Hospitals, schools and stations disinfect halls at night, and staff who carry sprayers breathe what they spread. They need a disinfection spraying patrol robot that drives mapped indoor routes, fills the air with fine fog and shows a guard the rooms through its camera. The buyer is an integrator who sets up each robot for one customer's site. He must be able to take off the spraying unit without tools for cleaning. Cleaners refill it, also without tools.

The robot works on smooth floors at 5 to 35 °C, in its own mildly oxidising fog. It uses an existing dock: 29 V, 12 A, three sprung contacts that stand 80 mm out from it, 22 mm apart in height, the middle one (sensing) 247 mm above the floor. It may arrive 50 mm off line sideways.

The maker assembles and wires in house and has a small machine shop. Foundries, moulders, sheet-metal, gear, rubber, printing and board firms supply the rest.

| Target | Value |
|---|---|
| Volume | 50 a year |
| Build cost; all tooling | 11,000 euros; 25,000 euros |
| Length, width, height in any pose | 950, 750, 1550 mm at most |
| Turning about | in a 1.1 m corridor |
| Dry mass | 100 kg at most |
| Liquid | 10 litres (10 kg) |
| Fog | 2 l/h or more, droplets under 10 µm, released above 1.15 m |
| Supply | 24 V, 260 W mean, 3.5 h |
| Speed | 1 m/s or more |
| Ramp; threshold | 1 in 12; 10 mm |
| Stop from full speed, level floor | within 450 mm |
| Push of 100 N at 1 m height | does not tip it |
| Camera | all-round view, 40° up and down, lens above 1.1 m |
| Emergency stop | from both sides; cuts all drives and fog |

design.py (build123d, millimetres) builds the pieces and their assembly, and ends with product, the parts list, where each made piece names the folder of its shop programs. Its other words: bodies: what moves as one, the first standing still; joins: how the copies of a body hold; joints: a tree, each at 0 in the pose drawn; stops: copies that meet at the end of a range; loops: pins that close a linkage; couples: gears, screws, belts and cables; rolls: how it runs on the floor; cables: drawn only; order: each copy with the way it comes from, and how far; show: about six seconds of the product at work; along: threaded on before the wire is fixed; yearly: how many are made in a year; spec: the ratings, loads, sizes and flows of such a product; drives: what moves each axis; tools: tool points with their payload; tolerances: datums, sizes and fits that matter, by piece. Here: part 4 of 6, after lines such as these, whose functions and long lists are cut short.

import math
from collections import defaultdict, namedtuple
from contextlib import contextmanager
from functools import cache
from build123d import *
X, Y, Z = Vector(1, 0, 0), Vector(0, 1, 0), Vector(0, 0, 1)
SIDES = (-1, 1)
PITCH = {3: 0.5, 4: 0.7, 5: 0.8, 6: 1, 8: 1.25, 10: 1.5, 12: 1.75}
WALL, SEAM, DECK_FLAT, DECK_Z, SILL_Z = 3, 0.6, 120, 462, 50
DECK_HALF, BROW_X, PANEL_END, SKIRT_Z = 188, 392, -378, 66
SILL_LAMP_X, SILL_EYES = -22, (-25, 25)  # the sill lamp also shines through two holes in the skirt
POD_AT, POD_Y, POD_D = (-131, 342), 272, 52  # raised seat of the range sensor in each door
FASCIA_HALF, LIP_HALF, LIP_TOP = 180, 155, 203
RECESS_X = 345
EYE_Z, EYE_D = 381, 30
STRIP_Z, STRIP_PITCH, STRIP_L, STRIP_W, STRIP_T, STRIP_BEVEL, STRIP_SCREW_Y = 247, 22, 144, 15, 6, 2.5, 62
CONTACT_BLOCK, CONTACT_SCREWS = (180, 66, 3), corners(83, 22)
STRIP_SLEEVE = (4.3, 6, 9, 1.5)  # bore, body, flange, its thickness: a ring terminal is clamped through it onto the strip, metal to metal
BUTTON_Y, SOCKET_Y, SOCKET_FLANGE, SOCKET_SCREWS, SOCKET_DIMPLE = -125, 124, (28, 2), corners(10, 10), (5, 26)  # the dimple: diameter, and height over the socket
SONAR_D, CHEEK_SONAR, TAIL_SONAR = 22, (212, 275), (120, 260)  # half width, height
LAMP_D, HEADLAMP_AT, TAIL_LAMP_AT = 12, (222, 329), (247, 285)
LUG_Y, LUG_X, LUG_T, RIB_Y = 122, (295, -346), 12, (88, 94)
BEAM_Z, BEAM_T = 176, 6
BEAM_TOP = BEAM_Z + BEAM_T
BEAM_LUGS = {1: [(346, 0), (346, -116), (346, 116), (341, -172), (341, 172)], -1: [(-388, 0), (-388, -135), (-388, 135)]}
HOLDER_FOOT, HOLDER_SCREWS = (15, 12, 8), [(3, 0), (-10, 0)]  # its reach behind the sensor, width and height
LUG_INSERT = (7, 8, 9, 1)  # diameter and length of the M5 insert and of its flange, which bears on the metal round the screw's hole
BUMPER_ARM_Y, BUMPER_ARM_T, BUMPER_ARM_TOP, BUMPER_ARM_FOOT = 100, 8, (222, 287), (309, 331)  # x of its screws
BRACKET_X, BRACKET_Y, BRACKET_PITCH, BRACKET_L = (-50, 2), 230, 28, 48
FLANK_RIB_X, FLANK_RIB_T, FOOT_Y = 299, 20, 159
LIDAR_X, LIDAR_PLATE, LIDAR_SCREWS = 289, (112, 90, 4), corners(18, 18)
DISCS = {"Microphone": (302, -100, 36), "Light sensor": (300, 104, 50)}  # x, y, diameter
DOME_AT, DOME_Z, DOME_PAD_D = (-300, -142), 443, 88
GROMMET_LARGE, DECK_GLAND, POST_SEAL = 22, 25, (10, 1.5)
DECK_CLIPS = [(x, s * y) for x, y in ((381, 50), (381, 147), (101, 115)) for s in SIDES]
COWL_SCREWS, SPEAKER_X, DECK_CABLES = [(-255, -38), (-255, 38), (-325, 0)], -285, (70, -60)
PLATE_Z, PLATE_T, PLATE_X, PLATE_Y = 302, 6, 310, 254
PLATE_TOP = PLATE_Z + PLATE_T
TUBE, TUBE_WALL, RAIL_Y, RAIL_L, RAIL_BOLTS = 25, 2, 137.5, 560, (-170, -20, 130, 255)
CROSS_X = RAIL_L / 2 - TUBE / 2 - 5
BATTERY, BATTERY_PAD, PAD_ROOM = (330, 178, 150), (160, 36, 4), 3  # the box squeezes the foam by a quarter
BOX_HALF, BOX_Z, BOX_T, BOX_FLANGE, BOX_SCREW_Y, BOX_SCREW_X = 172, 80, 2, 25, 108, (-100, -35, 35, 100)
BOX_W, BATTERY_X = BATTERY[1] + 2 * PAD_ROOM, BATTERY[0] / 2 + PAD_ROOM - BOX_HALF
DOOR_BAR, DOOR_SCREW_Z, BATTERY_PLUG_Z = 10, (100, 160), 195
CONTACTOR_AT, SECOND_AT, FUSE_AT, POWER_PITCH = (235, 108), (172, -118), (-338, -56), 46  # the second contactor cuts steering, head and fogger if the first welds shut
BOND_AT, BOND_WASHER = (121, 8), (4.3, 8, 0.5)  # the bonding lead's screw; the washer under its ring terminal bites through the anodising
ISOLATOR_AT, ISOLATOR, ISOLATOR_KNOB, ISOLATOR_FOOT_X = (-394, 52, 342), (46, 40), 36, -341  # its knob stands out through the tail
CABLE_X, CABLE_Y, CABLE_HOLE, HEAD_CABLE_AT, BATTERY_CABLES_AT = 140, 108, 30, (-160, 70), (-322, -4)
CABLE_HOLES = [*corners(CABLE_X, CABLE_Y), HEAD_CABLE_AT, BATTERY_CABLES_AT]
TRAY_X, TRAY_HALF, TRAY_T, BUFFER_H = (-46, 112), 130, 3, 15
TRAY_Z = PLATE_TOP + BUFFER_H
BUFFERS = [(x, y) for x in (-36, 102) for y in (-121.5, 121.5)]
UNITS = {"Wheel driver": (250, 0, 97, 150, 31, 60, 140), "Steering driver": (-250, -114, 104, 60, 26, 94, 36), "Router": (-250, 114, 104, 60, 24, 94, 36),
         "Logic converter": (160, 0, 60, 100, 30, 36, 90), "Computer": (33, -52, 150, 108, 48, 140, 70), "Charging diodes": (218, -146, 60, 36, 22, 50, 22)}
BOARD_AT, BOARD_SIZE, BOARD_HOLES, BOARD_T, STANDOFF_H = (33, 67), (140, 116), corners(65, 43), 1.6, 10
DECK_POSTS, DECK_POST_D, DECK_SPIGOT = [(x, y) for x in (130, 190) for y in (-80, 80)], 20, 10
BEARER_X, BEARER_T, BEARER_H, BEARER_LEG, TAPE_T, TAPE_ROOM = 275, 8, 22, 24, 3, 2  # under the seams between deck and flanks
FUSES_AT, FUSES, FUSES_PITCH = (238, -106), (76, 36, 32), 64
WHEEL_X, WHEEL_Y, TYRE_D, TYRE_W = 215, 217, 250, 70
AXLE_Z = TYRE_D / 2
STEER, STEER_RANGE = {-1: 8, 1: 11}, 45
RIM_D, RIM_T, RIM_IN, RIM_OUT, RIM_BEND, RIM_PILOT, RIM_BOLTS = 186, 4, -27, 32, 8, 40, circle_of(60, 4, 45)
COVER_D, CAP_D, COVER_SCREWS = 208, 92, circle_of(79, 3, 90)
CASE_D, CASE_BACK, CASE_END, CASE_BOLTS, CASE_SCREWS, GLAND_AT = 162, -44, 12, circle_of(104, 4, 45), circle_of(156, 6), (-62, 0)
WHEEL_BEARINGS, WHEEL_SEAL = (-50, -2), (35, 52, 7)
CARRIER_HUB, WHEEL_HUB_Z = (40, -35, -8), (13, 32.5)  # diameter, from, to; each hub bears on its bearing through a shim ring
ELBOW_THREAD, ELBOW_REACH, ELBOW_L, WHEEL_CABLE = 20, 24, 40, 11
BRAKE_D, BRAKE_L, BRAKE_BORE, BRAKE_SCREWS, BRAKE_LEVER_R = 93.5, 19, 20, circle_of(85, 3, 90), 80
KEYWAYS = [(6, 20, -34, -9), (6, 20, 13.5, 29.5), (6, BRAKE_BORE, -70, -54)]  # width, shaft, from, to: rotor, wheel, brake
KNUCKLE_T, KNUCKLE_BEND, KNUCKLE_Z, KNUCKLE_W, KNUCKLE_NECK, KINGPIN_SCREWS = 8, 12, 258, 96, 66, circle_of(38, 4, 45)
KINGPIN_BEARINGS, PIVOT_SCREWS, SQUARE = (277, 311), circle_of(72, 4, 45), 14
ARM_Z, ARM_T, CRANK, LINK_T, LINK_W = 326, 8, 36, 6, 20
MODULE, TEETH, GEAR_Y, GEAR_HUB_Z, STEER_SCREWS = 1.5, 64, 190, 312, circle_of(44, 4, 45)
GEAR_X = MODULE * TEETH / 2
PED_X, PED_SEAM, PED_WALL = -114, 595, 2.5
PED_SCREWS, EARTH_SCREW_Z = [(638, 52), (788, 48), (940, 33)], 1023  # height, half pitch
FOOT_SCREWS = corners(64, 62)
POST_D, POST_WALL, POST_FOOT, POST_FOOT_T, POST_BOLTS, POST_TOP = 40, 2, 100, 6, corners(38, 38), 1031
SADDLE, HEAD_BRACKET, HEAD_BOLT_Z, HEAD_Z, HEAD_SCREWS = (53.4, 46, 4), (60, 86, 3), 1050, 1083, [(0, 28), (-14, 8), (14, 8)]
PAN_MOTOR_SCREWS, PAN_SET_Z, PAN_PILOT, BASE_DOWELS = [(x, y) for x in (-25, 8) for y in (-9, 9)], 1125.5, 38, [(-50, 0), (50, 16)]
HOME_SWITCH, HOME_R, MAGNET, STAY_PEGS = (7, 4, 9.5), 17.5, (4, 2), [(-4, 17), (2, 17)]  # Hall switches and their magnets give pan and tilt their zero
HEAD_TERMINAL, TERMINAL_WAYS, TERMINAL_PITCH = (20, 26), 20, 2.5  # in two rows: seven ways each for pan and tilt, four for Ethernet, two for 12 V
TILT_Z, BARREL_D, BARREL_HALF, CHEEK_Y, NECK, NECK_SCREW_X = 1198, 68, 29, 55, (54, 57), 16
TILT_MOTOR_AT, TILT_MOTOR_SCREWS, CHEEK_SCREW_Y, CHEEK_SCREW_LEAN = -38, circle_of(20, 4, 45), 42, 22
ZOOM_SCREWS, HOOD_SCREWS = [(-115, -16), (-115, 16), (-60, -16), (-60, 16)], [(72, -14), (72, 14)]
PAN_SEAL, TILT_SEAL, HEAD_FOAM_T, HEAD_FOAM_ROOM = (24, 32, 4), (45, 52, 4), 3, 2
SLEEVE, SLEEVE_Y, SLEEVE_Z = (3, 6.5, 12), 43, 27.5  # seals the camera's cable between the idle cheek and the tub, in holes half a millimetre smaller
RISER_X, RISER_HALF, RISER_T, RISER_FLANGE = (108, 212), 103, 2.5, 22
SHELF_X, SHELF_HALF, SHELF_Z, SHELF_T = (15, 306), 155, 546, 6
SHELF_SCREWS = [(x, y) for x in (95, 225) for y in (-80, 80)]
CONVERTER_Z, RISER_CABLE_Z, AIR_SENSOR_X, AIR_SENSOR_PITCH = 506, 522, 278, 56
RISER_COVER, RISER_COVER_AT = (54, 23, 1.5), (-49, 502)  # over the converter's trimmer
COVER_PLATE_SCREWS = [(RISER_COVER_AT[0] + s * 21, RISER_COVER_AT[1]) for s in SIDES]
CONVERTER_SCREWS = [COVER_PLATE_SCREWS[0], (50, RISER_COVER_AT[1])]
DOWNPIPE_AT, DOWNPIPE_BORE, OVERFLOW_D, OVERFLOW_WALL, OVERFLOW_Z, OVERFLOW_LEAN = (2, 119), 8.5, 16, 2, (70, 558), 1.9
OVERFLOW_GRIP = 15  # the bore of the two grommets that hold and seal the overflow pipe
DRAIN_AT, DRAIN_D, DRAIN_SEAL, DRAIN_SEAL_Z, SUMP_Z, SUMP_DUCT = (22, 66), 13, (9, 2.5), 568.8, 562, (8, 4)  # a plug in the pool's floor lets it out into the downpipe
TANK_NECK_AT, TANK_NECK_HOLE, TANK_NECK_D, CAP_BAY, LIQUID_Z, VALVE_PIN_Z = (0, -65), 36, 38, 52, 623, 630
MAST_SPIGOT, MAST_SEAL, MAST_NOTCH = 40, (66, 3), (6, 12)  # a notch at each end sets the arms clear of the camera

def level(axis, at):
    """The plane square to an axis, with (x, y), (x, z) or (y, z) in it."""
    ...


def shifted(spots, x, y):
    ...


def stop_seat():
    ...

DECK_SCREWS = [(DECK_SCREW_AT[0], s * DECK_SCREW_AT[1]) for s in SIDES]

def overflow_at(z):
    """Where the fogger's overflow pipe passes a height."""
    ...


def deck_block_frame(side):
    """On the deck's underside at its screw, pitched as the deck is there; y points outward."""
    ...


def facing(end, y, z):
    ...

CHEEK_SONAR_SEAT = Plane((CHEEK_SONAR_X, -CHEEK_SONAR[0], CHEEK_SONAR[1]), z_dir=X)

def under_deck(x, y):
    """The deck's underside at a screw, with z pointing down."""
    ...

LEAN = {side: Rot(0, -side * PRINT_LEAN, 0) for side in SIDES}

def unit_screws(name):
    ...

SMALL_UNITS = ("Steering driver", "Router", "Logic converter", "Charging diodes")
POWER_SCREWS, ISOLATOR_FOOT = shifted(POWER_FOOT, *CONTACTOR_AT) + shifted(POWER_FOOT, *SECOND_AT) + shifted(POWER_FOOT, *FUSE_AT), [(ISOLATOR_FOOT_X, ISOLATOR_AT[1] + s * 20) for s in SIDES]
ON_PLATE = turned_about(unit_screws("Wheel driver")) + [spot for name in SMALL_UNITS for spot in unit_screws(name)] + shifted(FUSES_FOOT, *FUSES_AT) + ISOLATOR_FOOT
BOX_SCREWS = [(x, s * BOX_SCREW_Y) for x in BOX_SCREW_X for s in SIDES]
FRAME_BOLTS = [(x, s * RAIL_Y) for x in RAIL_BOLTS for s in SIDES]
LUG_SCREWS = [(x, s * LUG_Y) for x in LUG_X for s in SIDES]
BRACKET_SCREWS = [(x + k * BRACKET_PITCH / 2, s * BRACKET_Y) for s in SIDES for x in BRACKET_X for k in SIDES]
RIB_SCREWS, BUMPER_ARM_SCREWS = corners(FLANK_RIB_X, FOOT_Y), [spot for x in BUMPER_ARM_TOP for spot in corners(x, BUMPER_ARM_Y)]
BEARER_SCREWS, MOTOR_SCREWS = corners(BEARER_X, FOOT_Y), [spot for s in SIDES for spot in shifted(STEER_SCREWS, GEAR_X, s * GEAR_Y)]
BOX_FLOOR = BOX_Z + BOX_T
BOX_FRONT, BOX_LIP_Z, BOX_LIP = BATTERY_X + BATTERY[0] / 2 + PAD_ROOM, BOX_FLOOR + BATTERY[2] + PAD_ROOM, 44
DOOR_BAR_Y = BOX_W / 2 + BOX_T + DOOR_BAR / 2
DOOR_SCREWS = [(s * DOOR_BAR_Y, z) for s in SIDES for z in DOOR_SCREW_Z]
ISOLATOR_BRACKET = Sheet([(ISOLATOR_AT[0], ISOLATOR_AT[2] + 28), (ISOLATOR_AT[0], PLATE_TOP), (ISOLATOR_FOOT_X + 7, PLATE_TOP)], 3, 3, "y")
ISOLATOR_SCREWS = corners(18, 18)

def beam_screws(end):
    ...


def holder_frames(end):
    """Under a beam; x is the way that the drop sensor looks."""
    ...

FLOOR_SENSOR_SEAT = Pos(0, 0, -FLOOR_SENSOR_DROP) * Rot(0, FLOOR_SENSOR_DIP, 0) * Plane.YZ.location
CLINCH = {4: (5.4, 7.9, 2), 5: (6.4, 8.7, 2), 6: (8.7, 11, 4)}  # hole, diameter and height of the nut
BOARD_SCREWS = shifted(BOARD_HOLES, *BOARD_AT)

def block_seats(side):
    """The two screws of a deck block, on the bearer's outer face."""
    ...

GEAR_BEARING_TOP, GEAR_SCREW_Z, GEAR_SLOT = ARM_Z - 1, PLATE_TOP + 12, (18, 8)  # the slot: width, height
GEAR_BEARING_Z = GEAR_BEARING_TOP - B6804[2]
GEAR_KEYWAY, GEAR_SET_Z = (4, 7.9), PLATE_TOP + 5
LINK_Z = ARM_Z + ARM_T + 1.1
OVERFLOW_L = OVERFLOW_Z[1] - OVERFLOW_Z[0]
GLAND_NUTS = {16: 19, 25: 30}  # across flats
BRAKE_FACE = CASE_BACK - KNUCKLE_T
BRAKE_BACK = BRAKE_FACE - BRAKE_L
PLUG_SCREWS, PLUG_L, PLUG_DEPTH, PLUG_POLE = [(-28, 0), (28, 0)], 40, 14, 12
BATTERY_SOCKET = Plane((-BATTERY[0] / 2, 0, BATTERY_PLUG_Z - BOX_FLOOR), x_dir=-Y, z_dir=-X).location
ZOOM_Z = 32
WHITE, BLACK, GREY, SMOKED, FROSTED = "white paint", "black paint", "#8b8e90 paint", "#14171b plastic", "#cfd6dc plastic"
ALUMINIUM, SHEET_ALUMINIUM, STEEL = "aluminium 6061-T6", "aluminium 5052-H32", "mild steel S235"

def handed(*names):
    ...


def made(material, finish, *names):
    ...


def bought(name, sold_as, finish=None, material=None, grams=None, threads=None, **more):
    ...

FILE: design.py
def thread(d, start, end, male=False, pitch=0):
    return {"male": male, "d": d, "pitch": pitch or PITCH[d], "from": list(start), "to": list(end)}


def tapped(d, spots, start, end):
    return [thread(d, (x, y, start), (x, y, end)) for x, y in spots]


def barrel(length):
    """The M16 x 1 thread of a panel fitting."""
    return [thread(16, (0, 0, 0), (0, 0, -length), True, 1)]


made("ABS", WHITE, "Deck", *handed("Flank", "Door"))
made("acrylic", SMOKED, *handed("Light guide"))
made("PA12", WHITE, "Bumper lip", "Tail", "Antenna pad", "Pedestal foot", "Pedestal front", "Pedestal rear", "Wheel cover", "Camera hood", "Fogger housing", "Outlet hub", "Outlet arm", *handed("Sensor pod", "Bumper tip", "Tail corner"))
made("PA12", BLACK, "Fascia", "Sensor cowl", "Sensor holder", "Hub cap", "Camera body", "Camera back", "Fogger lid", *handed("Fascia corner"))
made("PA12", GREY, "Pan base", "Neck")
made("PA12", "light grey plastic", "Flank bracket", "Deck block", "Deck clip", "Slip ring stay", *handed("Front rib", "Rear rib"))
made("PA12", "light grey paint", "Fog basin")
made("resin", FROSTED, *handed("Tail lens"))
made("PETG", FROSTED, *handed("Headlamp lens"))
made("acetal (POM)", "black plastic", "Contact block", "Lidar plate")
made("brass C260", "brass", "Contact strip")
made("acrylic", "clear", "Camera window")
made("foam", "black foam", "Basin gasket", "Gutter gasket", "Lid gasket", "Camera gasket", "Pan base gasket")
made("HDPE", "#e6e6dc plastic", "Tank", "Tank strap")
made("PVC", "white plastic", "Mast", "Overflow pipe", "Drain plug")
made(ALUMINIUM, "aluminium", "Chassis plate", "Deck post", "Bumper arm", "Front beam", "Rear beam", "Motor housing", "Motor cover", "Rotor carrier", "Kingpin housing", "Gear bearing housing", "Pan bearing housing", "Pan shaft")
made(ALUMINIUM, GREY, "Tilt barrel", "Drive cheek", "Idle cheek", "Pan base plate")
made(ALUMINIUM, WHITE, "Shelf")
made(SHEET_ALUMINIUM, "aluminium", "Electronics tray", "Camera lid", "Wheel rim", "Isolator bracket", *handed("Deck bearer"))
made(SHEET_ALUMINIUM, BLACK, "Belly pan", "Box side", "Battery door", "Bail")
made(ALUMINIUM, BLACK, "Door bar")
made(SHEET_ALUMINIUM, WHITE, "Riser", "Riser cover", "Head bracket", "Hatch cover")
made(STEEL, BLACK, "Frame rail", "Cross tube", "Knuckle")
made(STEEL, WHITE, "Post foot", "Pedestal post", "Head saddle")
made(STEEL, "zinc steel", "Steering arm", "Steering link")
made("steel C45", "blackened steel", "Axle", "Wheel hub", "Kingpin", "Kingpin spacer", "Tilt hub", "Drive gear", "Idler gear", "Idler pin")
made("brass C360", "brass", "Pan gear", "Pan pinion")
made("FR4", "green", "Control board", "Fogger board")

WHEEL_MOTOR, BRAKE = "potted frameless torque motor kit 150 x 25, 9 N m, with Hall sensors", "flat spring-applied holding brake 12 N m, 24 V 19 W, 93.5 x 19, bore 20, with latching hand release"
ENCODER, STEERING_MOTOR = "magnetic kit encoder 40 mm, bore 8, 8192 steps, 5 V, adhesive base", "planetary gear motor 56 mm, 24 V, 30 rpm, 10 N m, keyed shaft, absolute encoder"
PAN_MOTOR, TILT_MOTOR = "worm gear motor 24 V 10 rpm, 1 N m, 46 x 32, keyed shaft 6 mm, encoder", "planetary gear motor 28 mm, 24 V, 8 rpm, 2 N m, keyed shaft 8 mm, encoder"
bought("Tyre", "semi-pneumatic ribbed tyre 250 x 70, bore 186, 70 N/mm, for bonding", "black rubber", "rubber", 1130)
bought("Wheel motor stator", WHEEL_MOTOR, "copper", "laminated silicon steel", 1594)
bought("Wheel motor rotor", WHEEL_MOTOR, "nickel", "steel ring with neodymium magnets", 603)
bought("Brake body", BRAKE, "zinc steel", STEEL, 870)
bought("Brake rotor", BRAKE, "black linings", "steel hub, aluminium disc with linings", 80)
bought("Encoder body", ENCODER, "black plastic", "PA6", 18)
bought("Encoder ring", ENCODER, "blackened steel", STEEL, 14)
bought("Steering motor", STEERING_MOTOR, "zinc steel", "steel", 1700, tapped(5, STEER_SCREWS, 0, -10))
bought("Steering motor shaft", STEERING_MOTOR, "steel", "steel", 36)
bought("Pan motor", PAN_MOTOR, "zinc", "zinc", 150, tapped(3, PAN_MOTOR_SCREWS, 0, 5))
bought("Pan motor shaft", PAN_MOTOR, "steel", "steel", 5)
bought("Tilt motor", TILT_MOTOR, "zinc steel", "steel", 170, tapped(3, TILT_MOTOR_SCREWS, TILT_MOTOR_AT, TILT_MOTOR_AT + 6))
bought("Tilt motor shaft", TILT_MOTOR, "steel", "steel", 9)
SLIP_RING_UNIT = "capsule slip ring 12.4 mm, 18 ways, 2 A, for 100 Mbit Ethernet"
bought("Slip ring body", SLIP_RING_UNIT, "black plastic", "PA6", 8)
bought("Slip ring stub", SLIP_RING_UNIT, "black plastic", "PA6", 2)
bought("Home switch", "potted Hall switch 7 x 4 x 9.5, 5 V, open collector, with lead", "black plastic", "PA6", 0.6)
bought("Home magnet", "MAGNET {}x{}".format(*MAGNET))
bought("Dowel", "ISO2338 3x10")
bought("Circlip", "external circlip 20 x 1.2, DIN 471", "blackened steel", "spring steel", 1.6, flexible=True)
for number in ("6204", "6804"):
    bought(f"Bearing {number} outer ring", f"BEARING {number}")
    bought(f"Bearing {number} inner ring", f"BEARING {number}")
for part_name in ("outer ring", "inner ring"):
    bought(f"Bearing 6808 {part_name}", "thin section bearing 40 x 52 x 7, radial, 3.4 kN", "ground steel", "bearing steel", 16)
bought("Shaft seal", "rotary shaft seal 35 x 52 x 7, type A, nbr", "black rubber", "rubber NBR", 17)
for name, size, grams in (("Pan seal", PAN_SEAL, 2.5), ("Tilt seal", TILT_SEAL, 4)):
    bought(name, "sealing ring {} x {} x {}, type G, single lip, nbr".format(*size), "black rubber", "rubber NBR", grams)
bought("Cable sleeve", "rubber cable sleeve {} x {} x {}, EPDM".format(*SLEEVE), "black rubber", "rubber EPDM", 0.4)
for width, length in ((2, 10), (3, 10), (4, 16), (6, 16), (6, 25)):
    bought(f"Key {width}x{length}", f"round-ended key {width} x {width} x {length}, DIN 6885", "steel", "steel C45", round(width * width * length * 0.0072, 2))
bought("Shim ring", "shim ring 20 x 28 x 1, steel, DIN 988", "steel", "spring steel", 2.4)
bought("Idler bush", "sintered bronze bush 12 x 16 x 20", "bronze", "sintered bronze", 12)
bought("Link bush", "PTFE-lined flanged bush 8 x 10 x 9.5", "bronze", "steel, lined with bronze and PTFE", 2.5)
bought("Crank pin", "shoulder screw 8 x 10, M6, ISO 7379, 12.9, with locking patch", "blackened steel", "alloy steel 12.9", 11.1, [thread(6, (0, 0, 0), (0, 0, -11), True)])
bought("Bail pivot", "low head shoulder screw 6 x 5, M4, with locking patch", "blackened steel", "stainless steel 304", 2.4, [thread(4, (0, 0, 0), (0, 0, -6), True)])
bought("Panel nut", "panel nut M16 x 1, 19 across flats", "nickel", "brass", 2.6, [thread(16, (0, 0, 0), (0, 0, 3), pitch=1)])
bought("Axle nut", "thin all-metal lock nut M16 x 1.5", "zinc steel", "steel", 18, [thread(16, (0, 0, 0), (0, 0, 8), pitch=1.5)])
bought("Thin nut", "ISO4035 M8", "stainless steel", "stainless steel 316")
bought("Bearer tape", "self-adhesive EPDM foam tape 8 x 3", "black foam", "foam", 2)
bought("Battery pad", "self-adhesive EPDM foam strip 160 x 36 x 4", "black foam", "foam", 3)
for d in CLINCH:
    bought(f"Clinch nut M{d}", f"CLINCH M{d}")
bought("Kingpin washer", "ISO7089 M12")
bought("E-clip", "DIN6799 9")
bought("Elbow gland", "swivel elbow cable gland M20 x 1.5, for cables of 8 to 13 mm", "black plastic", "PA6", 22, [thread(ELBOW_THREAD, (0, 0, 0), (0, 0, -8), True, 1.5)])
bought("Head gland", "GLAND M16", "black plastic")
bought("Deck gland", "cable gland M25 x 1.5, IP68, with a seal for three cables", "white plastic", "PA6", 16, [thread(25, (0, 0, 0), (0, 0, -8), True, 1.5)])
for d, flats in GLAND_NUTS.items():
    bought(f"Gland nut M{d}", f"gland lock nut M{d} x 1.5, {flats} across flats", "nickel", "brass", round(0.007 * flats * flats, 1), [thread(d, (0, 0, 0), (0, 0, 3), pitch=1.5)])
for name, size in (("Fan insert", "M3x6"), ("Insert", "M4x6")):
    bought(name, f"INSERT {size}")  # all inserts are knurled and set with heat, which the joins call a press
bought("Lug insert", "flanged heat-set insert M5 x 8, knurled body 7, flange 9 x 1", "brass", "brass", 1.5, tapped(5, [(0, 0)], 0, -LUG_INSERT[1]))
bought("Strip sleeve", "flanged brass compression limiter M4, body 6 x 3, flange 9 x 1.5", "brass", "brass", 1)
bought("Toothed washer", "serrated lock washer {} x {} x {}, DIN 6798 A".format(*BOND_WASHER), "zinc steel", "spring steel", 0.14)
bought("Buffer", "rubber buffer mount 15 x 15 M4, stud 10 mm and tapped hole", "black rubber", "steel and rubber", 8, [thread(4, (0, 0, 0), (0, 0, -10), True), *tapped(4, [(0, 0)], BUFFER_H, BUFFER_H - 4)])
bought("Standoff", "brass board standoff M3 x 10, male and female", "brass", "brass", 2.2, [thread(3, (0, 0, 0), (0, 0, -6), True), *tapped(3, [(0, 0)], STANDOFF_H, STANDOFF_H - 6)])
bought("Battery", "lithium iron phosphate battery 24 V 40 Ah, 100 A, with protection board, thermistor, wake input and keyed socket", "#1d2f57 plastic", "ABS", 9000,
       [thread(4, *(tuple((BATTERY_SOCKET * Pos(x, y, z)).position) for z in (0, -9))) for x, y in PLUG_SCREWS])
bought("Battery plug", "keyed battery plug 120 A, 2 power and 4 signal contacts, with screw flange", "dark grey plastic", "PA6", 70)
bought("Isolator", "rotary battery isolator switch 100 A, 32 V", "red plastic", "PA6", 130, tapped(4, ISOLATOR_SCREWS, 0, -8))
bought("Charging diodes", "ideal diode module, two inputs, 60 V 2 x 15 A", "blackened aluminium", "aluminium", 55)
bought("Cover junction", "sealed junction block with keyed sockets for a trunk and its branches, 24 V 3 A, adhesive foot", "black plastic", "PA6", 10)
bought("Floor sensor", "time-of-flight drop sensor 24 mm, 1 m, RS-485, 5 V", "black plastic", "PC", 10, barrel(22))
bought("Post seal", "ORING {}x{}".format(*POST_SEAL), "black rubber", "rubber EPDM")
bought("Contactor", "DC contactor 24 V coil, 100 A, with coil diode and mirror contact", "black plastic", "PBT-GF30", 150)
bought("Main fuse", "bolt-down fuse holder with 80 A fuse, 32 V", "black plastic", "PA6", 60)
bought("Fuse block", "blade fuse block with cover, separate ways, 32 V: 20 A, 15 A, 10 A, 10 A, 4 A", "black plastic", "PA6", 85)
bought("Wheel driver", "dual brushless servo driver 24 V, 2 x 25 A, 50 A peak, CAN, brake outputs, isolated 24 V enable input that cuts bridges and brake outputs", "blackened aluminium", "aluminium", 480)
bought("Steering driver", "dual DC servo driver 24 V, 2 x 10 A, CAN", "blackened aluminium", "aluminium", 160)
bought("Router", "4G and Wi-Fi router with Ethernet switch, 12 V 5 W, with a supply output fused at 1 A", "dark grey paint", "aluminium", 170)
bought("Logic converter", "DC-DC converter 24 V to 12 V, 8 A", "aluminium", "aluminium", 240)
bought("Computer", "fanless computer with inertial sensor, 12 V 25 W", "dark grey paint", "aluminium", 850)
bought("Fogger converter", "sealed DC-DC converter 24 V to 48 V, 5 A", "aluminium", "aluminium", 950, [thread(4, (0, y, z - CONVERTER_Z), (-8, y, z - CONVERTER_Z)) for y, z in CONVERTER_SCREWS])
bought("Lidar", "360 degree laser scanner, 25 m, 5 V 2.5 W", "black plastic", "PC", 190, tapped(3, LIDAR_SCREWS, 0, 6))
bought("Microphone", "flush microphone 36 mm, 5 V", "dark grey plastic", "ABS", 12, barrel(22))
bought("Light sensor", "flush light sensor 50 mm, RS-485, 5 V", "black plastic", "PC", 16, barrel(22))
bought("Antenna", "4G, Wi-Fi and satellite dome antenna 62 mm, adhesive mount", "white plastic", "ABS", 70)
bought("Loudspeaker", "waterproof loudspeaker 40 mm, 8 ohm, 2 W", "black plastic", "steel", 11)
bought("Range sensor", "ultrasonic range sensor 40 kHz, 30 mm face, 60 degree cone, 3 m, RS-485, 5 V", "black plastic", "ABS", 16)
bought("Flank sensor", "ultrasonic range sensor 40 kHz, 42 mm face, RS-485, 5 V", "black plastic", "ABS", 20)
bought("Front camera", "wide-angle camera 30 mm with bezel, USB 5 V 1 W", "#1b2226 plastic", "aluminium", 45)
bought("Air sensor", "temperature, humidity and gas sensor, RS-485, 5 V", "white plastic", "ABS", 70)
bought("Emergency stop", "low emergency stop mushroom button 16 mm, twist release, 2 NC, 5 A", "red plastic", "PA6", 18, barrel(12))
bought("Power button", "latching push button 16 mm, lit green, 24 V 3 A", "#19d45a plastic", "stainless steel 304", 16, barrel(14))
bought("Charging socket", "round charging socket 16 mm with a square flange, 2 poles, 15 A", "nickel", "zinc", 20)
bought("Socket cap", "dust cap for a 16 mm socket, on a cord", "black plastic", "PA6", 3)
bought("Corner lamp", "LED lamp 12 mm, cyan, 24 V 0.5 W", "#35d6f0 plastic", "PC", 3)
bought("Sill lamp", "sealed LED bar 120 mm, blue, 24 V 3 W", "#2030ff plastic", "PC", 22)
for name in handed("Guide lamp"):
    bought(name, "self-adhesive LED tape 6 mm, cyan, 24 V 6 W", "#35d6f0 plastic", "silicone", 14)
bought("Terminal block", f"plug-in terminal block, {TERMINAL_WAYS} ways, adhesive foot", "green plastic", "PA6", 6)
bought("Zoom block", "network zoom camera block, 12 V 5 W", "black plastic", "aluminium", 320, tapped(3, ZOOM_SCREWS, ZOOM_Z, ZOOM_Z + 6))
bought("Infrared lamp", "infrared LED lamp 12 mm, 12 V 0.5 W", "#3a0d12 plastic", "PC", 3)
bought("Atomiser", "ultrasonic atomiser, four discs, 1.7 MHz, 48 V 120 W, 2.4 l/h", "stainless steel", "stainless steel 316", 420)
bought("Fan", "waterproof high-pressure fan 40 x 40 x 28, 48 V 8 W, 38 m3/h, 400 Pa", "black plastic", "PBT-GF30", 55)
bought("Level switch", "vertical float switch M8, two reeds with resistors on two wires: dry, normal, overfull", "white plastic", "PP", 12, [thread(8, (0, 0, -3), (0, 0, 5), True)])
bought("Tank neck", "spin-weld tank neck, thread 38 x 3, for a hole of 36 mm", "#e6e6dc plastic", "HDPE", 9, [thread(TANK_NECK_D, (0, 0, -3), (0, 0, -20), True, 3)])
bought("Tank cap", "humidifier tank cap, thread 38 x 3, with liner, spout and spring-closed poppet valve", "white plastic", "PP", 14, [thread(TANK_NECK_D, (0, 0, -6), (0, 0, -20), pitch=3)])
bought("Drain seal", "ORING {}x{}".format(*DRAIN_SEAL), "black rubber", "rubber EPDM")
bought("Thumb screw", "knurled thumb screw M5 x 16, low, head 20 x 4, with locking patch", "stainless steel", "stainless steel 316", 11.6, [thread(5, (0, 0, 0), (0, 0, -16), True)])
for name, coding in (("Supply", "A-coded, 4 poles"), ("Link", "B-coded, 5 poles")):
    bought(f"{name} socket", f"sealed M12 panel socket with leads, {coding}, 60 V 4 A", "nickel", "brass", 21, [thread(16, (0, 0, 0), (0, 0, -15), True, 1.5), thread(12, (0, 0, 4), (0, 0, -5), pitch=1)])
    bought(f"{name} plug", f"sealed M12 cable plug, {coding}, 60 V 4 A", "black plastic", "PA6 with a brass ring", 23, [thread(12, (0, 0, 4), (0, 0, -4.5), True, 1)])
bought("Cable bung", "slit cable seal 10 mm, for leads of 3 and 2 mm", "black rubber", "rubber EPDM", 0.7)
bought("Mast seal", "ORING {}x{}".format(*MAST_SEAL), "black rubber", "rubber EPDM")
bought("Display", "LED display with touch keys 116 x 59, 5 V 0.5 W", "black glass", "glass", 60)


# Where each copy stands, what it moves with, how it is joined, and the order of assembly
PLACES, BODIES, JOINS, ORDER = defaultdict(list), defaultdict(list, chassis=[]), [], []
BENCHES, HERE = [ORDER], Location()
DOWN = Rot(180, 0, 0)
SCREWS = {"Cap": "ISO4762 M", "Button": "ISO7380 M", "Countersunk": "ISO10642 M", "Set": "ISO4026 M", "Tapping": "TAPPING "}


def listed(values):
    return [round(v, 4) + 0.0 for v in values]


def heading(place, way=Z):
    return (place * Pos(way)).position - place.position


def toward(point, way):
    return Plane(point, z_dir=way).location


def at(spots, z, way=1, frame=HERE):
    return [frame * Pos(x, y, z) * (HERE if way > 0 else DOWN) for x, y in spots]


def place_copy(name, place, body):
    PLACES[name].append(place)
    copy = f"{name}-{len(PLACES[name])}"
    if body != "chassis":
        BODIES[body].append(copy)
    return copy


def step(names, way, travel):
    BENCHES[-1].append({"put": names, "from": listed(way), "travel": travel} if BENCHES[-1] else {"put": names})


def winding_way(*moves):
    """The last step's way, from its place outward, where one straight move won't do."""
    BENCHES[-1][-1] = {"put": BENCHES[-1][-1]["put"], "path": [listed(move) for move in moves]}


def fit(name, places=HERE, way=Z, travel=40, body="chassis", **joins):
    """Copies of a piece, which come in along way in their own frame. joins: glue=copy, press=copy and so on."""
    steps, names = defaultdict(list), []
    for place in [places] if isinstance(places, Location) else places:
        names.append(place_copy(name, place, body))
        steps[tuple(listed(heading(place, way)))].append(names[-1])
    for direction, some in steps.items():
        step(some, direction, travel)
    JOINS.extend([copy, other, kind] for kind, others in joins.items() for other in ([others] if isinstance(others, str) else others) for copy in names)
    return names[0] if len(names) == 1 else names


def fit_unit(parts, place, way, travel):
    """The fixed and the moving part of a bought unit, as {name: body}."""
    names = [place_copy(name, place, body) for name, body in parts.items()]
    step(names, heading(place, way), travel)
    return names


def fit_bearing(number, place, way, outer_body, inner_body, housing, join="press"):
    outer, inner = fit_unit({f"Bearing {number} outer ring": outer_body, f"Bearing {number} inner ring": inner_body}, place, way, 70)
    JOINS.append([outer, housing, join])
    return inner


def screws(kind, d, length, seats, body="chassis", lock="thread lock", wet=False):
    """Against vibration, a machine screw has a lock nut or thread lock, or a nylon patch where it touches ABS or PC, which thread lock cracks. On a toothed washer it goes in dry."""
    name = f"{kind} screw {'M' * (kind != 'Tapping')}{d}x{length}" + ", A4" * wet + f", {lock}" * (kind != "Tapping" and lock != "nut")
    bought(name, f"{SCREWS[kind]}{d}x{length}", *["stainless steel", "stainless steel 316"] * (kind == "Tapping" or wet))
    return fit(name, seats, Z, length + 2, body)


def lock_nuts(d, seats, body="chassis"):
    bought(f"Lock nut M{d}", f"ISO7040 M{d}")
    return fit(f"Lock nut M{d}", seats, Z, 26, body)


def grommets(hole, wall, seats, panel, bore=None):
    name = f"Grommet {hole}x{wall}"
    bought(name, f"open grommet for a hole of {hole} in a wall of {wall} mm" + f", bore {bore}" * bool(bore), "black rubber", "rubber", round(hole * (wall + 6) / 100, 1), flexible=True)
    fit(name, seats, Z, wall + 8, snap=panel)


@contextmanager
def bench(name, way, travel):
    """What is put together aside and then goes in as one."""
    BENCHES.append([])
    yield
    ORDER.append({"group": name, "steps": BENCHES.pop()})
    step([f"@{name}"], way, travel)


def panel_fitting(name, seat, wall=WALL):
    fit(name, seat, Z, 40)
    fit("Panel nut", seat * Pos(0, 0, -wall) * DOWN, Z, 32)


JOINTS, LOOPS, COUPLES, DRIVES, WHEELS = [], [], [], [], []
HANDS, ENDS = {-1: "right", 1: "left"}, {1: "front", -1: "rear"}


def hinge(name, on, moves, point, axis=Z, **more):
    JOINTS.append({"name": name, "type": "hinge", "on": on, "moves": moves, "at": listed(point), "axis": listed(axis), **more})


def steered(x, y, end):
    """The frame of a knuckle or gear: the front ones turn one way, the rear ones the other."""
    side = 1 if y > 0 else -1
    return Pos(x, y) * Rot(0, 0, end * STEER[side] + 90 * (side + 1))


def wheel_frame(end, side):
    return steered(end * WHEEL_X, side * WHEEL_Y, end) * Pos(0, 0, AXLE_Z) * Rot(90, 0, 0)


def motor_frame(end, side):
    """Each motor is turned so that its gland lies toward the robot's middle."""
    return wheel_frame(end, side) * Rot(0, 0, 90 * (1 + end * side))


def elbow_frame(end, side):
    """The gland's outlet points up."""
    return wheel_frame(end, side) * Pos(-end * side * GLAND_AT[0], 0, CASE_BACK) * Rot(0, 180, 0)


def fit_frame():
    plate = fit("Chassis plate")
    grommets(CABLE_HOLE, PLATE_T, at(CABLE_HOLES + [(PED_X, 0)], PLATE_TOP), plate)
    grommets(OVERFLOW_D + 4, PLATE_T, at([overflow_at(PLATE_TOP - PLATE_T / 2)], PLATE_TOP), plate, OVERFLOW_GRIP)
    z = PLATE_Z - TUBE / 2
    with bench("tube frame", -Z, 40):
        rails = [fit("Frame rail", Pos(0, -RAIL_Y, z))]
        ties = fit("Cross tube", [Pos(s * CROSS_X, 0, z) * Rot(0, 0, 90) for s in SIDES], X, 20, weld=rails)
        fit("Frame rail", Pos(0, RAIL_Y, z), Y, 20, weld=ties)
    screws("Cap", 6, 16, at(FRAME_BOLTS, PLATE_TOP), lock="nut")
    lock_nuts(6, at(FRAME_BOLTS, PLATE_Z - TUBE_WALL, -1))
    fit("Bumper arm", [Rot(0, 0, a) * level("y", s * BUMPER_ARM_Y + BUMPER_ARM_T / 2).location for a in (0, 180) for s in SIDES], -Y, 40)
    screws("Countersunk", 5, 16, at(BUMPER_ARM_SCREWS, PLATE_TOP))
    fit("Deck post", at(DECK_POSTS, 0), Z, 20)
    screws("Cap", 6, 16, at(DECK_POSTS, PLATE_Z, -1))
    with bench("post", Z, 20):
        post = fit("Pedestal post", Pos(PED_X, 0))
        fit("Post foot", Pos(PED_X, 0), -Z, 20, weld=post)
        saddle = fit("Head saddle", Pos(PED_X, 0), Z, 20, weld=post)
        for s in SIDES:
            fit("Clinch nut M6", toward((PED_X + s * (SADDLE[0] / 2 - SADDLE[2]), 0, HEAD_BOLT_Z + 2), X * -s), press=saddle)
            winding_way(X * (-6 * s), Z * 40)
        grommets(GROMMET_LARGE, SADDLE[2], at([(PED_X, 0)], POST_TOP + SADDLE[2]), saddle)
    screws("Cap", 8, 25, at(shifted(POST_BOLTS, PED_X, 0), PLATE_TOP + POST_FOOT_T), lock="nut")
    lock_nuts(8, at(shifted(POST_BOLTS, PED_X, 0), PLATE_Z, -1))


def fit_battery():
    """The battery is padded on four sides and under two lips."""
    _, width, t = BATTERY_PAD
    lip_pad = lambda end: Pos(BATTERY_X + end * (BATTERY[0] - width - 4) / 2, 0, BOX_LIP_Z) * Rot(180, 0, 90)
    end_pad = lambda end: Plane((BATTERY_X + end * (BATTERY[0] / 2 + PAD_ROOM), 0, 130), x_dir=Y, z_dir=X * -end).location
    with bench("battery box", -Z, 60):
        pan = fit("Belly pan")
        walls = [fit("Box side", Rot(0, 0, a), Y, 20, weld=pan) for a in (0, 180)]
        for wall, side in zip(walls, SIDES[::-1]):
            fit("Door bar", Pos(DOOR_BAR / 2 - BOX_HALF, side * DOOR_BAR_Y), Y * side, 20, weld=wall)
        for wall, side in zip(walls, SIDES[::-1]):
            fit("Battery pad", Plane((BATTERY_X, side * BOX_W / 2, 170), x_dir=X, z_dir=Y * -side).location, glue=wall)
            winding_way(Y * (-10 * side), Z * 160)
        for place in (lip_pad(1), end_pad(1)):
            fit("Battery pad", place, glue=pan)
            winding_way(heading(place) * 10, X * -360)
    screws("Cap", 5, 8, at(BOX_SCREWS, PLATE_Z - BOX_T, -1))
    battery = Pos(BATTERY_X, 0, BOX_FLOOR)
    fit("Battery", battery, -X, 540)
    with bench("battery door", -X, 260):
        door = fit("Battery door")
        for place in (lip_pad(-1), end_pad(-1)):
            fit("Battery pad", place, glue=door)
            winding_way(heading(place) * 10, X * 60)
    screws("Cap", 5, 10, [toward((-BOX_HALF - BOX_T, y, z), -X) for y, z in DOOR_SCREWS])
    fit("Battery plug", battery * BATTERY_SOCKET, Z, 200)
    screws("Cap", 4, 10, at(PLUG_SCREWS, 4, 1, battery * BATTERY_SOCKET), lock="nylon patch")


def fit_corner(end, side):
    """Kingpin bearings, knuckle, wheel motor, brake and wheel."""
    where, x, y = f"{ENDS[end]} {HANDS[side]}", end * WHEEL_X, side * WHEEL_Y
    knuckle, wheel, K, W = f"{where} knuckle", f"{where} wheel", steered(x, y, end), wheel_frame(end, side)
    out, M = heading(W), motor_frame(end, side)
    with bench(f"{where} pivot", -Z, 60):
        housing = fit("Kingpin housing", Pos(x, y))
        race = fit_bearing("6204", Pos(x, y, KINGPIN_BEARINGS[0]), -Z, "chassis", knuckle, housing)
        fit("Kingpin spacer", Pos(x, y), Z, 40, knuckle)
        fit_bearing("6204", Pos(x, y, KINGPIN_BEARINGS[1]), Z, "chassis", knuckle, housing)
    screws("Cap", 5, 12, at(PIVOT_SCREWS, PLATE_TOP, 1, Pos(x, y)))
    with bench(f"{where} corner", -Z, 100):
        fit("Knuckle", K, body=knuckle)
        fit("Kingpin", K, Z, 20, knuckle, press=race)
        screws("Countersunk", 6, 16, at(KINGPIN_SCREWS, KNUCKLE_Z, -1, K), knuckle)
        with bench(f"{where} motor", out, 70):
            case = fit("Motor housing", M, body=knuckle)
            races = [fit_bearing("6204", W * Pos(0, 0, WHEEL_BEARINGS[0]), Z, knuckle, wheel, case)]
            stator = fit("Wheel motor stator", W, Z, 60, knuckle, glue=case)
            fit("Elbow gland", elbow_frame(end, side), Z, 12, knuckle)
            with bench(f"{where} rotor", out, 130):
                axle = fit("Axle", W, body=wheel)
                fit("Key 6x25", W, X, 10, wheel)
                carrier = fit("Rotor carrier", W, -Z, 110, wheel, glue=axle)
                fit("Shim ring", W * Pos(0, 0, CARRIER_HUB[1] - 1), -Z, 60, wheel)
                rotor = fit("Wheel motor rotor", W, Z, 70, wheel, glue=carrier)
            with bench(f"{where} motor cover", out, 50):
                cover = fit("Motor cover", W, body=knuckle)
                races.append(fit_bearing("6204", W * Pos(0, 0, WHEEL_BEARINGS[1]), -Z, knuckle, wheel, cover))
            JOINS.extend([race, axle, "press"] for race in races)
            screws("Cap", 3, 10, at(CASE_SCREWS, 16, 1, W), knuckle)
            fit("Shim ring", W * Pos(0, 0, WHEEL_HUB_Z[0] - 1), Z, 35, wheel)
            fit("Key 6x16", W, X, 10, wheel)
            winding_way(heading(W, X * 3.8), out * 30)
            fit("Shaft seal", W * Pos(0, 0, 14), Z, 30, knuckle, press=cover)
            fit("Wheel hub", W, Z, 35, wheel)
            fit("Axle nut", W * Pos(0, 0, WHEEL_HUB_Z[1]), Z, 12, wheel)
        screws("Countersunk", 6, 16, at(CASE_BOLTS, BRAKE_FACE, -1, W), knuckle)
        fit("Key 6x16", W * Pos(0, 0, KEYWAYS[2][2] - KEYWAYS[1][2]), X, 10, wheel)
        brake = place_copy("Brake body", W * Rot(0, 0, 120 * end * side), knuckle)  # its lever points to the nearer end of the robot
        step([brake, place_copy("Brake rotor", W, wheel)], -out, 60)
        screws("Cap", 4, 25, at(BRAKE_SCREWS, BRAKE_BACK, -1, W), knuckle)
        reader, magnet = fit_unit({"Encoder body": knuckle, "Encoder ring": wheel}, W, -Z, 15)
        JOINS.extend([[reader, brake, "glue"], [magnet, axle, "glue"]])
        with bench(f"{where} tyre", out, 80):
            rim = fit("Wheel rim", W, body=wheel)
            tyre = fit("Tyre", W, Z, 70, wheel, glue=rim)
        screws("Button", 6, 10, at(RIM_BOLTS, RIM_OUT, 1, W), wheel)
        disc_cover = fit("Wheel cover", W, Z, 20, wheel)
        screws("Button", 3, 6, at(COVER_SCREWS, RIM_OUT + 2, 1, W), wheel)
        fit("Hub cap", W, Z, 15, wheel, snap=disc_cover)
    fit("Shim ring", K * Pos(0, 0, ARM_Z - 1), Z, 30, knuckle)
    fit("Steering arm", K, Z, 30, knuckle)
    fit("Kingpin washer", K * Pos(0, 0, ARM_Z + ARM_T), Z, 20, knuckle)
    lock_nuts(12, K * Pos(0, 0, ARM_Z + ARM_T + 2.5), knuckle)
    hinge(f"{where} kingpin", "chassis", knuckle, (x, y, KINGPIN_BEARINGS[0]))
    hinge(wheel, knuckle, wheel, W.position, out * side)
    DRIVES.append({"joint": wheel, "by": [stator, rotor], "rated": 9, "peak": 25, "speed": 600, "brake": True})
    WHEELS.append([wheel, tyre])

def fit_steering(side):
    """One motor turns a pair of gears; a link from each makes a parallelogram with the nearer arm."""
    hand, y = HANDS[side], side * GEAR_Y
    gears = {1: f"{hand} drive gear", -1: f"{hand} idler"}
    G, I = steered(GEAR_X, y, 1), steered(-GEAR_X, y, -1)
    motor = [place_copy("Steering motor", Pos(GEAR_X, y, PLATE_Z), "chassis"), place_copy("Steering motor shaft", G * Pos(0, 0, PLATE_Z), gears[1])]
    step(motor, -Z, 45)
    fit("Key 4x16", G * Pos(0, 0, PLATE_Z), X, 10, gears[1])
    with bench(f"{hand} gear bearing", Z, 30):
        housing = fit("Gear bearing housing", Pos(GEAR_X, y))
        race = fit_bearing("6804", Pos(GEAR_X, y, GEAR_BEARING_Z), Z, "chassis", gears[1], housing)
    screws("Cap", 5, 25, at(STEER_SCREWS, GEAR_SCREW_Z, 1, Pos(GEAR_X, y)))
    driver = fit("Drive gear", G, Z, 30, gears[1], glue=race)  # retaining compound takes up the play in the bearing
    screws("Set", 5, 5, G * toward((0, 11, GEAR_SET_Z), Y), gears[1])
    fit("Idler pin", Pos(-GEAR_X, y), Z, 25)
    lock_nuts(10, at([(-GEAR_X, y)], PLATE_Z, -1))
    with bench(gears[-1], Z, 30):
        idler = fit("Idler gear", I, body=gears[-1])
        fit("Idler bush", I * Pos(0, 0, GEAR_HUB_Z), -Z, 25, gears[-1], press=idler)
    fit("E-clip", Pos(-GEAR_X, y, 334.22), -X, 15)
    hinge(f"{hand} steering", "chassis", gears[1], (GEAR_X, y, ARM_Z), range=[-STEER_RANGE - STEER[side], STEER_RANGE - STEER[side]])
    hinge(gears[-1], "chassis", gears[-1], (-GEAR_X, y, ARM_Z))
    COUPLES.append({"follows": gears[-1], "drive": f"{hand} steering", "ratio": -1, "between": [idler, driver]})
    DRIVES.append({"joint": f"{hand} steering", "by": motor, "rated": 10, "peak": 20, "speed": 150})
    for end, frame in ((1, G), (-1, I)):
        where = f"{ENDS[end]} {hand}"
        link, knuckle = f"{where} link", f"{where} knuckle"
        near, far = ((f * Pos(0, CRANK, LINK_Z)).position for f in (frame, steered(end * WHEEL_X, side * WHEEL_Y, end)))
        with bench(link, Z, 20):
            bar = fit("Steering link", Plane(near, x_dir=far - near, z_dir=Z).location, body=link)
            fit("Link bush", [Pos(near), Pos(far)], -Z, 12, link, press=bar)
        for spot, body in ((near, gears[end]), (far, knuckle)):
            fit("Crank pin", Pos(spot.X, spot.Y, ARM_Z + ARM_T), Z, 25, body)
        hinge(link, gears[end], link, near)
        LOOPS.append({"between": [link, knuckle], "at": listed(far), "axis": [0, 0, 1]})


ISOLATOR_SEAT = Plane(Vector(ISOLATOR_AT) + X * ISOLATOR_BRACKET.t, x_dir=-Y, z_dir=-X).location


def fit_electronics():
    fit("Wheel driver", [Rot(0, 0, a) * Pos(*UNITS["Wheel driver"][:2], PLATE_TOP) for a in (0, 180)])
    for name in SMALL_UNITS:
        fit(name, Pos(*UNITS[name][:2], PLATE_TOP))
    fit("Fuse block", Pos(*FUSES_AT, PLATE_TOP))
    with bench("isolator", Z, 20):
        fit("Isolator bracket", Pos(0, ISOLATOR_AT[1]))
        fit("Isolator", ISOLATOR_SEAT, -Z, 80)
        screws("Button", 4, 8, at(ISOLATOR_SCREWS, ISOLATOR_BRACKET.t, 1, ISOLATOR_SEAT))
    screws("Cap", 4, 8, at(ON_PLATE, PLATE_TOP + 3))
    fit("Contactor", at([CONTACTOR_AT, SECOND_AT], PLATE_TOP))
    fit("Main fuse", Pos(*FUSE_AT, PLATE_TOP))
    screws("Cap", 5, 8, at(POWER_SCREWS, PLATE_TOP + 3))
    fit("Toothed washer", Pos(*BOND_AT, PLATE_TOP))
    screws("Cap", 4, 8, at([BOND_AT], PLATE_TOP + BOND_WASHER[2]), lock="dry")
    fit("Buffer", at(BUFFERS, PLATE_TOP), Z, 12)
    top = TRAY_Z + TRAY_T
    with bench("tray", Z, 20):
        tray = fit("Electronics tray")
        fit("Clinch nut M4", at(unit_screws("Computer"), TRAY_Z, -1), Z, 5, press=tray)
    fit("Computer", Pos(*UNITS["Computer"][:2], top))
    screws("Cap", 4, 6, at(BUFFERS, top))
    screws("Cap", 4, 10, at(unit_screws("Computer"), top + 3))
    fit("Standoff", at(BOARD_SCREWS, top), Z, 8)
    fit("Control board", Pos(*BOARD_AT, top + STANDOFF_H), Z, 20)
    screws("Button", 3, 6, at(BOARD_SCREWS, top + STANDOFF_H + BOARD_T))


def flipped(seat, side):
    """A seat of the right side, on either side."""
    flip = lambda v: (v.X, -side * v.Y, v.Z)
    return toward(flip(seat.origin), flip(seat.z_dir))


CONTACTS = Plane((RECESS_X, 0, STRIP_Z), x_dir=Z, z_dir=X).location
CAP_AT = (373, SOCKET_Y - 8, 197)
JUNCTIONS = {"nose": Plane((RECESS_X - WALL, 0, 290), x_dir=Y, z_dir=-X).location, "tail": Plane((-404, -RIB_Y[0], 245), x_dir=Z, z_dir=Y).location,
             **{side: Plane((FLANK_RIB_X - FLANK_RIB_T / 2, side * 216, 380), x_dir=Y, z_dir=-X).location for side in SIDES}}


def fit_beam(end):
    """On the bench, from inside its cover."""
    with bench(f"{ENDS[end]} beam", X * -end, 140):
        fit(f"{ENDS[end].capitalize()} beam")
        for frame in holder_frames(end):
            fit("Sensor holder", frame, -Z, 20)
            screws("Tapping", 3.5, 13, at(HOLDER_SCREWS, BEAM_T, 1, frame))
            panel_fitting("Floor sensor", frame * FLOOR_SENSOR_SEAT)
    screws("Cap", 5, 14, at(BEAM_LUGS[end], BEAM_Z, -1))


def beam_inserts(spots, cover):
    fit("Lug insert", at(spots, BEAM_TOP, -1), Z, 40, press=cover)


def fit_ends():
    with bench("nose", X, 120):
        fascia = fit("Fascia")
        fit("Lug insert", at([(LUG_X[0], s * LUG_Y) for s in SIDES], PLATE_TOP, -1), Z, 10, press=fascia)
        lip = fit("Bumper lip", HERE, -Z, 30, glue=fascia)
        beam_inserts([spot for spot in BEAM_LUGS[1] if abs(spot[1]) < LIP_HALF], lip)
        for side, hand in HANDS.items():
            corner = fit(f"Fascia corner {hand}", HERE, Y * side, 40, glue=fascia)
            beam_inserts([spot for spot in BEAM_LUGS[1] if side * spot[1] > LIP_HALF], fit(f"Bumper tip {hand}", HERE, -Z, 30, glue=[corner, lip]))
            fit("Corner lamp", flipped(facing(1, -HEADLAMP_AT[0], HEADLAMP_AT[1]), side) * Pos(0, 0, -WALL - 0.3), Z, 25, glue=corner)
            fit(f"Headlamp lens {hand}", HERE, X, 30, glue=corner)
            fit("Range sensor", flipped(CHEEK_SONAR_SEAT, side) * Pos(0, 0, -5), Z, 35, glue=corner)
        fit("Front camera", toward((facing(1, 0, EYE_Z).origin.X - 6, 0, EYE_Z), X), Z, 40, glue=fascia)
        with bench("contacts", X, 70):
            fit("Contact block", CONTACTS)
            strips = [CONTACTS * Pos(k * STRIP_PITCH, 0, CONTACT_BLOCK[2]) for k in (-1, 0, 1)]
            fit("Contact strip", strips, Z, 10)
            seats = [seat for strip in strips for seat in at([(0, s * STRIP_SCREW_Y) for s in SIDES], -CONTACT_BLOCK[2], -1, strip)]
            fit("Strip sleeve", seats, Z, 10)
            screws("Cap", 4, 10, [seat * Pos(0, 0, STRIP_SLEEVE[3]) for seat in seats])
        screws("Tapping", 2.9, 9.5, at([(z, y) for y, z in CONTACT_SCREWS], CONTACT_BLOCK[2], 1, CONTACTS))
        panel_fitting("Power button", toward((RECESS_X, BUTTON_Y, STRIP_Z), X))
        socket = Plane((RECESS_X, SOCKET_Y, STRIP_Z), x_dir=Y, z_dir=X).location
        fit("Charging socket", socket)
        screws("Tapping", 2.9, 9.5, at(SOCKET_SCREWS, SOCKET_FLANGE[1], 1, socket))
        fit("Cover junction", JUNCTIONS["nose"], Z, 100, glue=fascia)
        fit_beam(1)
    with bench("tail", -X, 120):
        tail = fit("Tail")
        fit("Lug insert", at([(LUG_X[1], s * LUG_Y) for s in SIDES], PLATE_TOP, -1), Z, 10, press=tail)
        beam_inserts(BEAM_LUGS[-1], tail)
        for side, hand in HANDS.items():
            corner = fit(f"Tail corner {hand}", HERE, Y * side, 40, glue=tail)
            fit("Corner lamp", flipped(facing(-1, -TAIL_LAMP_AT[0], TAIL_LAMP_AT[1]), side) * Pos(0, 0, -WALL - 0.3), Z, 25, glue=corner)
            fit(f"Tail lens {hand}", HERE, Y * side, 40, glue=corner)
            fit("Range sensor", flipped(facing(-1, -TAIL_SONAR[0], TAIL_SONAR[1]), side) * Pos(0, 0, -5), Z, 35, glue=tail)
        fit("Cover junction", JUNCTIONS["tail"], glue=tail)
        winding_way(Y * 5, X * 100)
        fit_beam(-1)
    screws("Cap", 5, 14, at(LUG_SCREWS, PLATE_Z, -1) + at(beam_screws(1) + beam_screws(-1), BEAM_Z, -1))
    fit("Socket cap", Pos(CAP_AT), X, 40)


def fit_flank(side):
    hand, out = HANDS[side], Y * side
    about = lambda x: Pos(x, 0) * Rot(0, 0, 90 * (side - 1))
    with bench(f"{hand} flank", out, 140):
        guide = fit(f"Light guide {hand}")
        flank, door = (fit(f"{name} {hand}", HERE, out, 40, glue=guide) for name in ("Flank", "Door"))
        fit(f"Guide lamp {hand}", HERE, -out, 20, glue=guide)
        pod = fit(f"Sensor pod {hand}", HERE, out, 30, glue=door)
        fit("Flank sensor", toward((POD_AT[0], side * (POD_Y - 2), POD_AT[1]), out), Z, 30, glue=pod)
        for x in BRACKET_X:
            bracket = fit("Flank bracket", about(x), -Y, 20, glue=[door, flank])
            fit("Lug insert", at([(s * BRACKET_PITCH / 2, BRACKET_Y) for s in SIDES], PLATE_TOP, -1, about(x)), Z, 10, press=bracket)
        fit("Sill lamp", about(SILL_LAMP_X), -Y, 20, glue=flank)
        for end in ENDS:
            rib = fit(f"{ENDS[end].capitalize()} rib {hand}", HERE, -out - Z * 0.3, 60, glue=flank)
            fit("Lug insert", at([(end * FLANK_RIB_X, side * FOOT_Y)], PLATE_TOP, -1), Z, 10, press=rib)
            if end > 0:
                fit("Cover junction", JUNCTIONS[side], Z, 20, glue=rib)
        panel_fitting("Emergency stop", flipped(stop_seat(), side), WALL + 0.1)
    screws("Cap", 5, 14, at([spot for spot in BRACKET_SCREWS + RIB_SCREWS if side * spot[1] > 0], PLATE_Z, -1))


def over_deck(x, y):
    """A screw's seat on top of the deck, in line with the one under it."""
    seat = under_deck(x, y)
    return toward(seat.origin - seat.z_dir * (WALL + 0.02), -seat.z_dir)


OVERFLOW = Pos(*overflow_at(OVERFLOW_Z[1]), OVERFLOW_Z[1]) * Rot(-OVERFLOW_LEAN, 0, 0)


def fit_deck():
    for side, hand in HANDS.items():
        with bench(f"{hand} bearer", Z, 60):
            bearer = fit(f"Deck bearer {hand}")
            fit("Bearer tape", level("y", side * DECK_HALF + BEARER_T / 2).location, Y, 10, glue=bearer)
            fit("Deck block", deck_block_frame(side), -Y, 20)
            screws("Tapping", 3.5, 16, block_seats(side))
    screws("Cap", 5, 14, at(BEARER_SCREWS, PLATE_TOP + BEARER_T))
    with bench("deck", Z, 660):
        deck = fit("Deck")
        fit("Deck gland", Pos(*DECK_CABLES, DECK_Z), Z, 12)
        fit("Gland nut M25", at([DECK_CABLES], DECK_Z - WALL, -1), Z, 12)
        grommets(OVERFLOW_D + 4, WALL, at([overflow_at(DECK_Z)], DECK_Z), deck, OVERFLOW_GRIP)
        clips = [under_deck(*spot) for spot in DECK_CLIPS]
        fit("Deck clip", [Plane(seat.origin, x_dir=X - seat.z_dir * seat.z_dir.X, z_dir=seat.z_dir).location for seat in clips], Z, 10)
        screws("Tapping", 3.5, 13, [over_deck(*spot) for spot in DECK_CLIPS])
        fit("Pedestal foot", HERE, Z, 30)
        with bench("cowl", Z - X * 0.3, 60):
            cowl = fit("Sensor cowl")
            fit("Loudspeaker", Pos(SPEAKER_X, 0, 462), -Z, 50, glue=cowl)
        screws("Tapping", 3.5, 13, [under_deck(*spot).location for spot in shifted(FOOT_SCREWS, PED_X, 0) + COWL_SCREWS])
        pad = fit("Antenna pad", HERE, Z, 20, glue=deck)
        fit("Antenna", Pos(*DOME_AT, DOME_Z), Z, 30, glue=pad)
        fit("Lidar plate", Pos(LIDAR_X, 0, DECK_Z), Z, 10)
        fit("Lidar", Pos(LIDAR_X, 0, DECK_Z + LIDAR_PLATE[2]), Z, 10)
        screws("Cap", 3, 12, at(LIDAR_SCREWS, DECK_Z - WALL, -1, Pos(LIDAR_X, 0)), lock="nylon patch")
        for name, (x, y, _) in DISCS.items():
            panel_fitting(name, Pos(x, y, DECK_Z))
    screws("Tapping", 3.5, 13, [over_deck(*spot) for spot in DECK_SCREWS])
    fit("Post seal", at(DECK_POSTS, DECK_Z - WALL / 2), Z, 10)
    fit("Overflow pipe", OVERFLOW, Z, OVERFLOW_L + 10, press=[f"Grommet {OVERFLOW_D + 4}x{wall}-1" for wall in (PLATE_T, WALL)])
    with bench("riser", Z, 20):
        riser = fit("Riser")
        fit("Clinch nut M5", at(SHELF_SCREWS, SHELF_Z - RISER_T, -1), Z, 5, press=riser)
        grommets(GROMMET_LARGE, RISER_T, toward((RISER_X[0], DECK_CABLES[1], RISER_CABLE_Z), -X), riser)
        fit("Clinch nut M4", toward((RISER_X[1] - RISER_T, *COVER_PLATE_SCREWS[1]), -X), Z, 5, press=riser)
        fit("Riser cover", Plane((RISER_X[1], *RISER_COVER_AT), x_dir=Y, z_dir=X).location, Z, 10)
        screws("Button", 4, 6, toward((RISER_X[1] + RISER_COVER[2], *COVER_PLATE_SCREWS[1]), X))
    screws("Button", 6, 16, at(DECK_POSTS, DECK_Z + RISER_T))
    fit("Pedestal rear", LEAN[-1].inverse(), heading(LEAN[-1], -X), 100, clamp="Pedestal post-1")
    fit("Pedestal front", LEAN[1].inverse(), heading(LEAN[1], X), 100, clamp="Pedestal post-1")
    screws("Tapping", 3.5, 16, [toward((PED_X + 4, s * y, z), X) for z, y in PED_SCREWS for s in SIDES])
    screws("Button", 4, 6, toward((PED_X + POST_D / 2, 0, EARTH_SCREW_Z), X))


HEAD, CAMERA = Pos(PED_X, 0), Pos(PED_X, 0, TILT_Z)
BARREL_AT = CAMERA * Rot(-90, 0, 0)
CHEEKS = {"Idle cheek": BARREL_AT, "Drive cheek": BARREL_AT * Rot(0, 180, 0)}
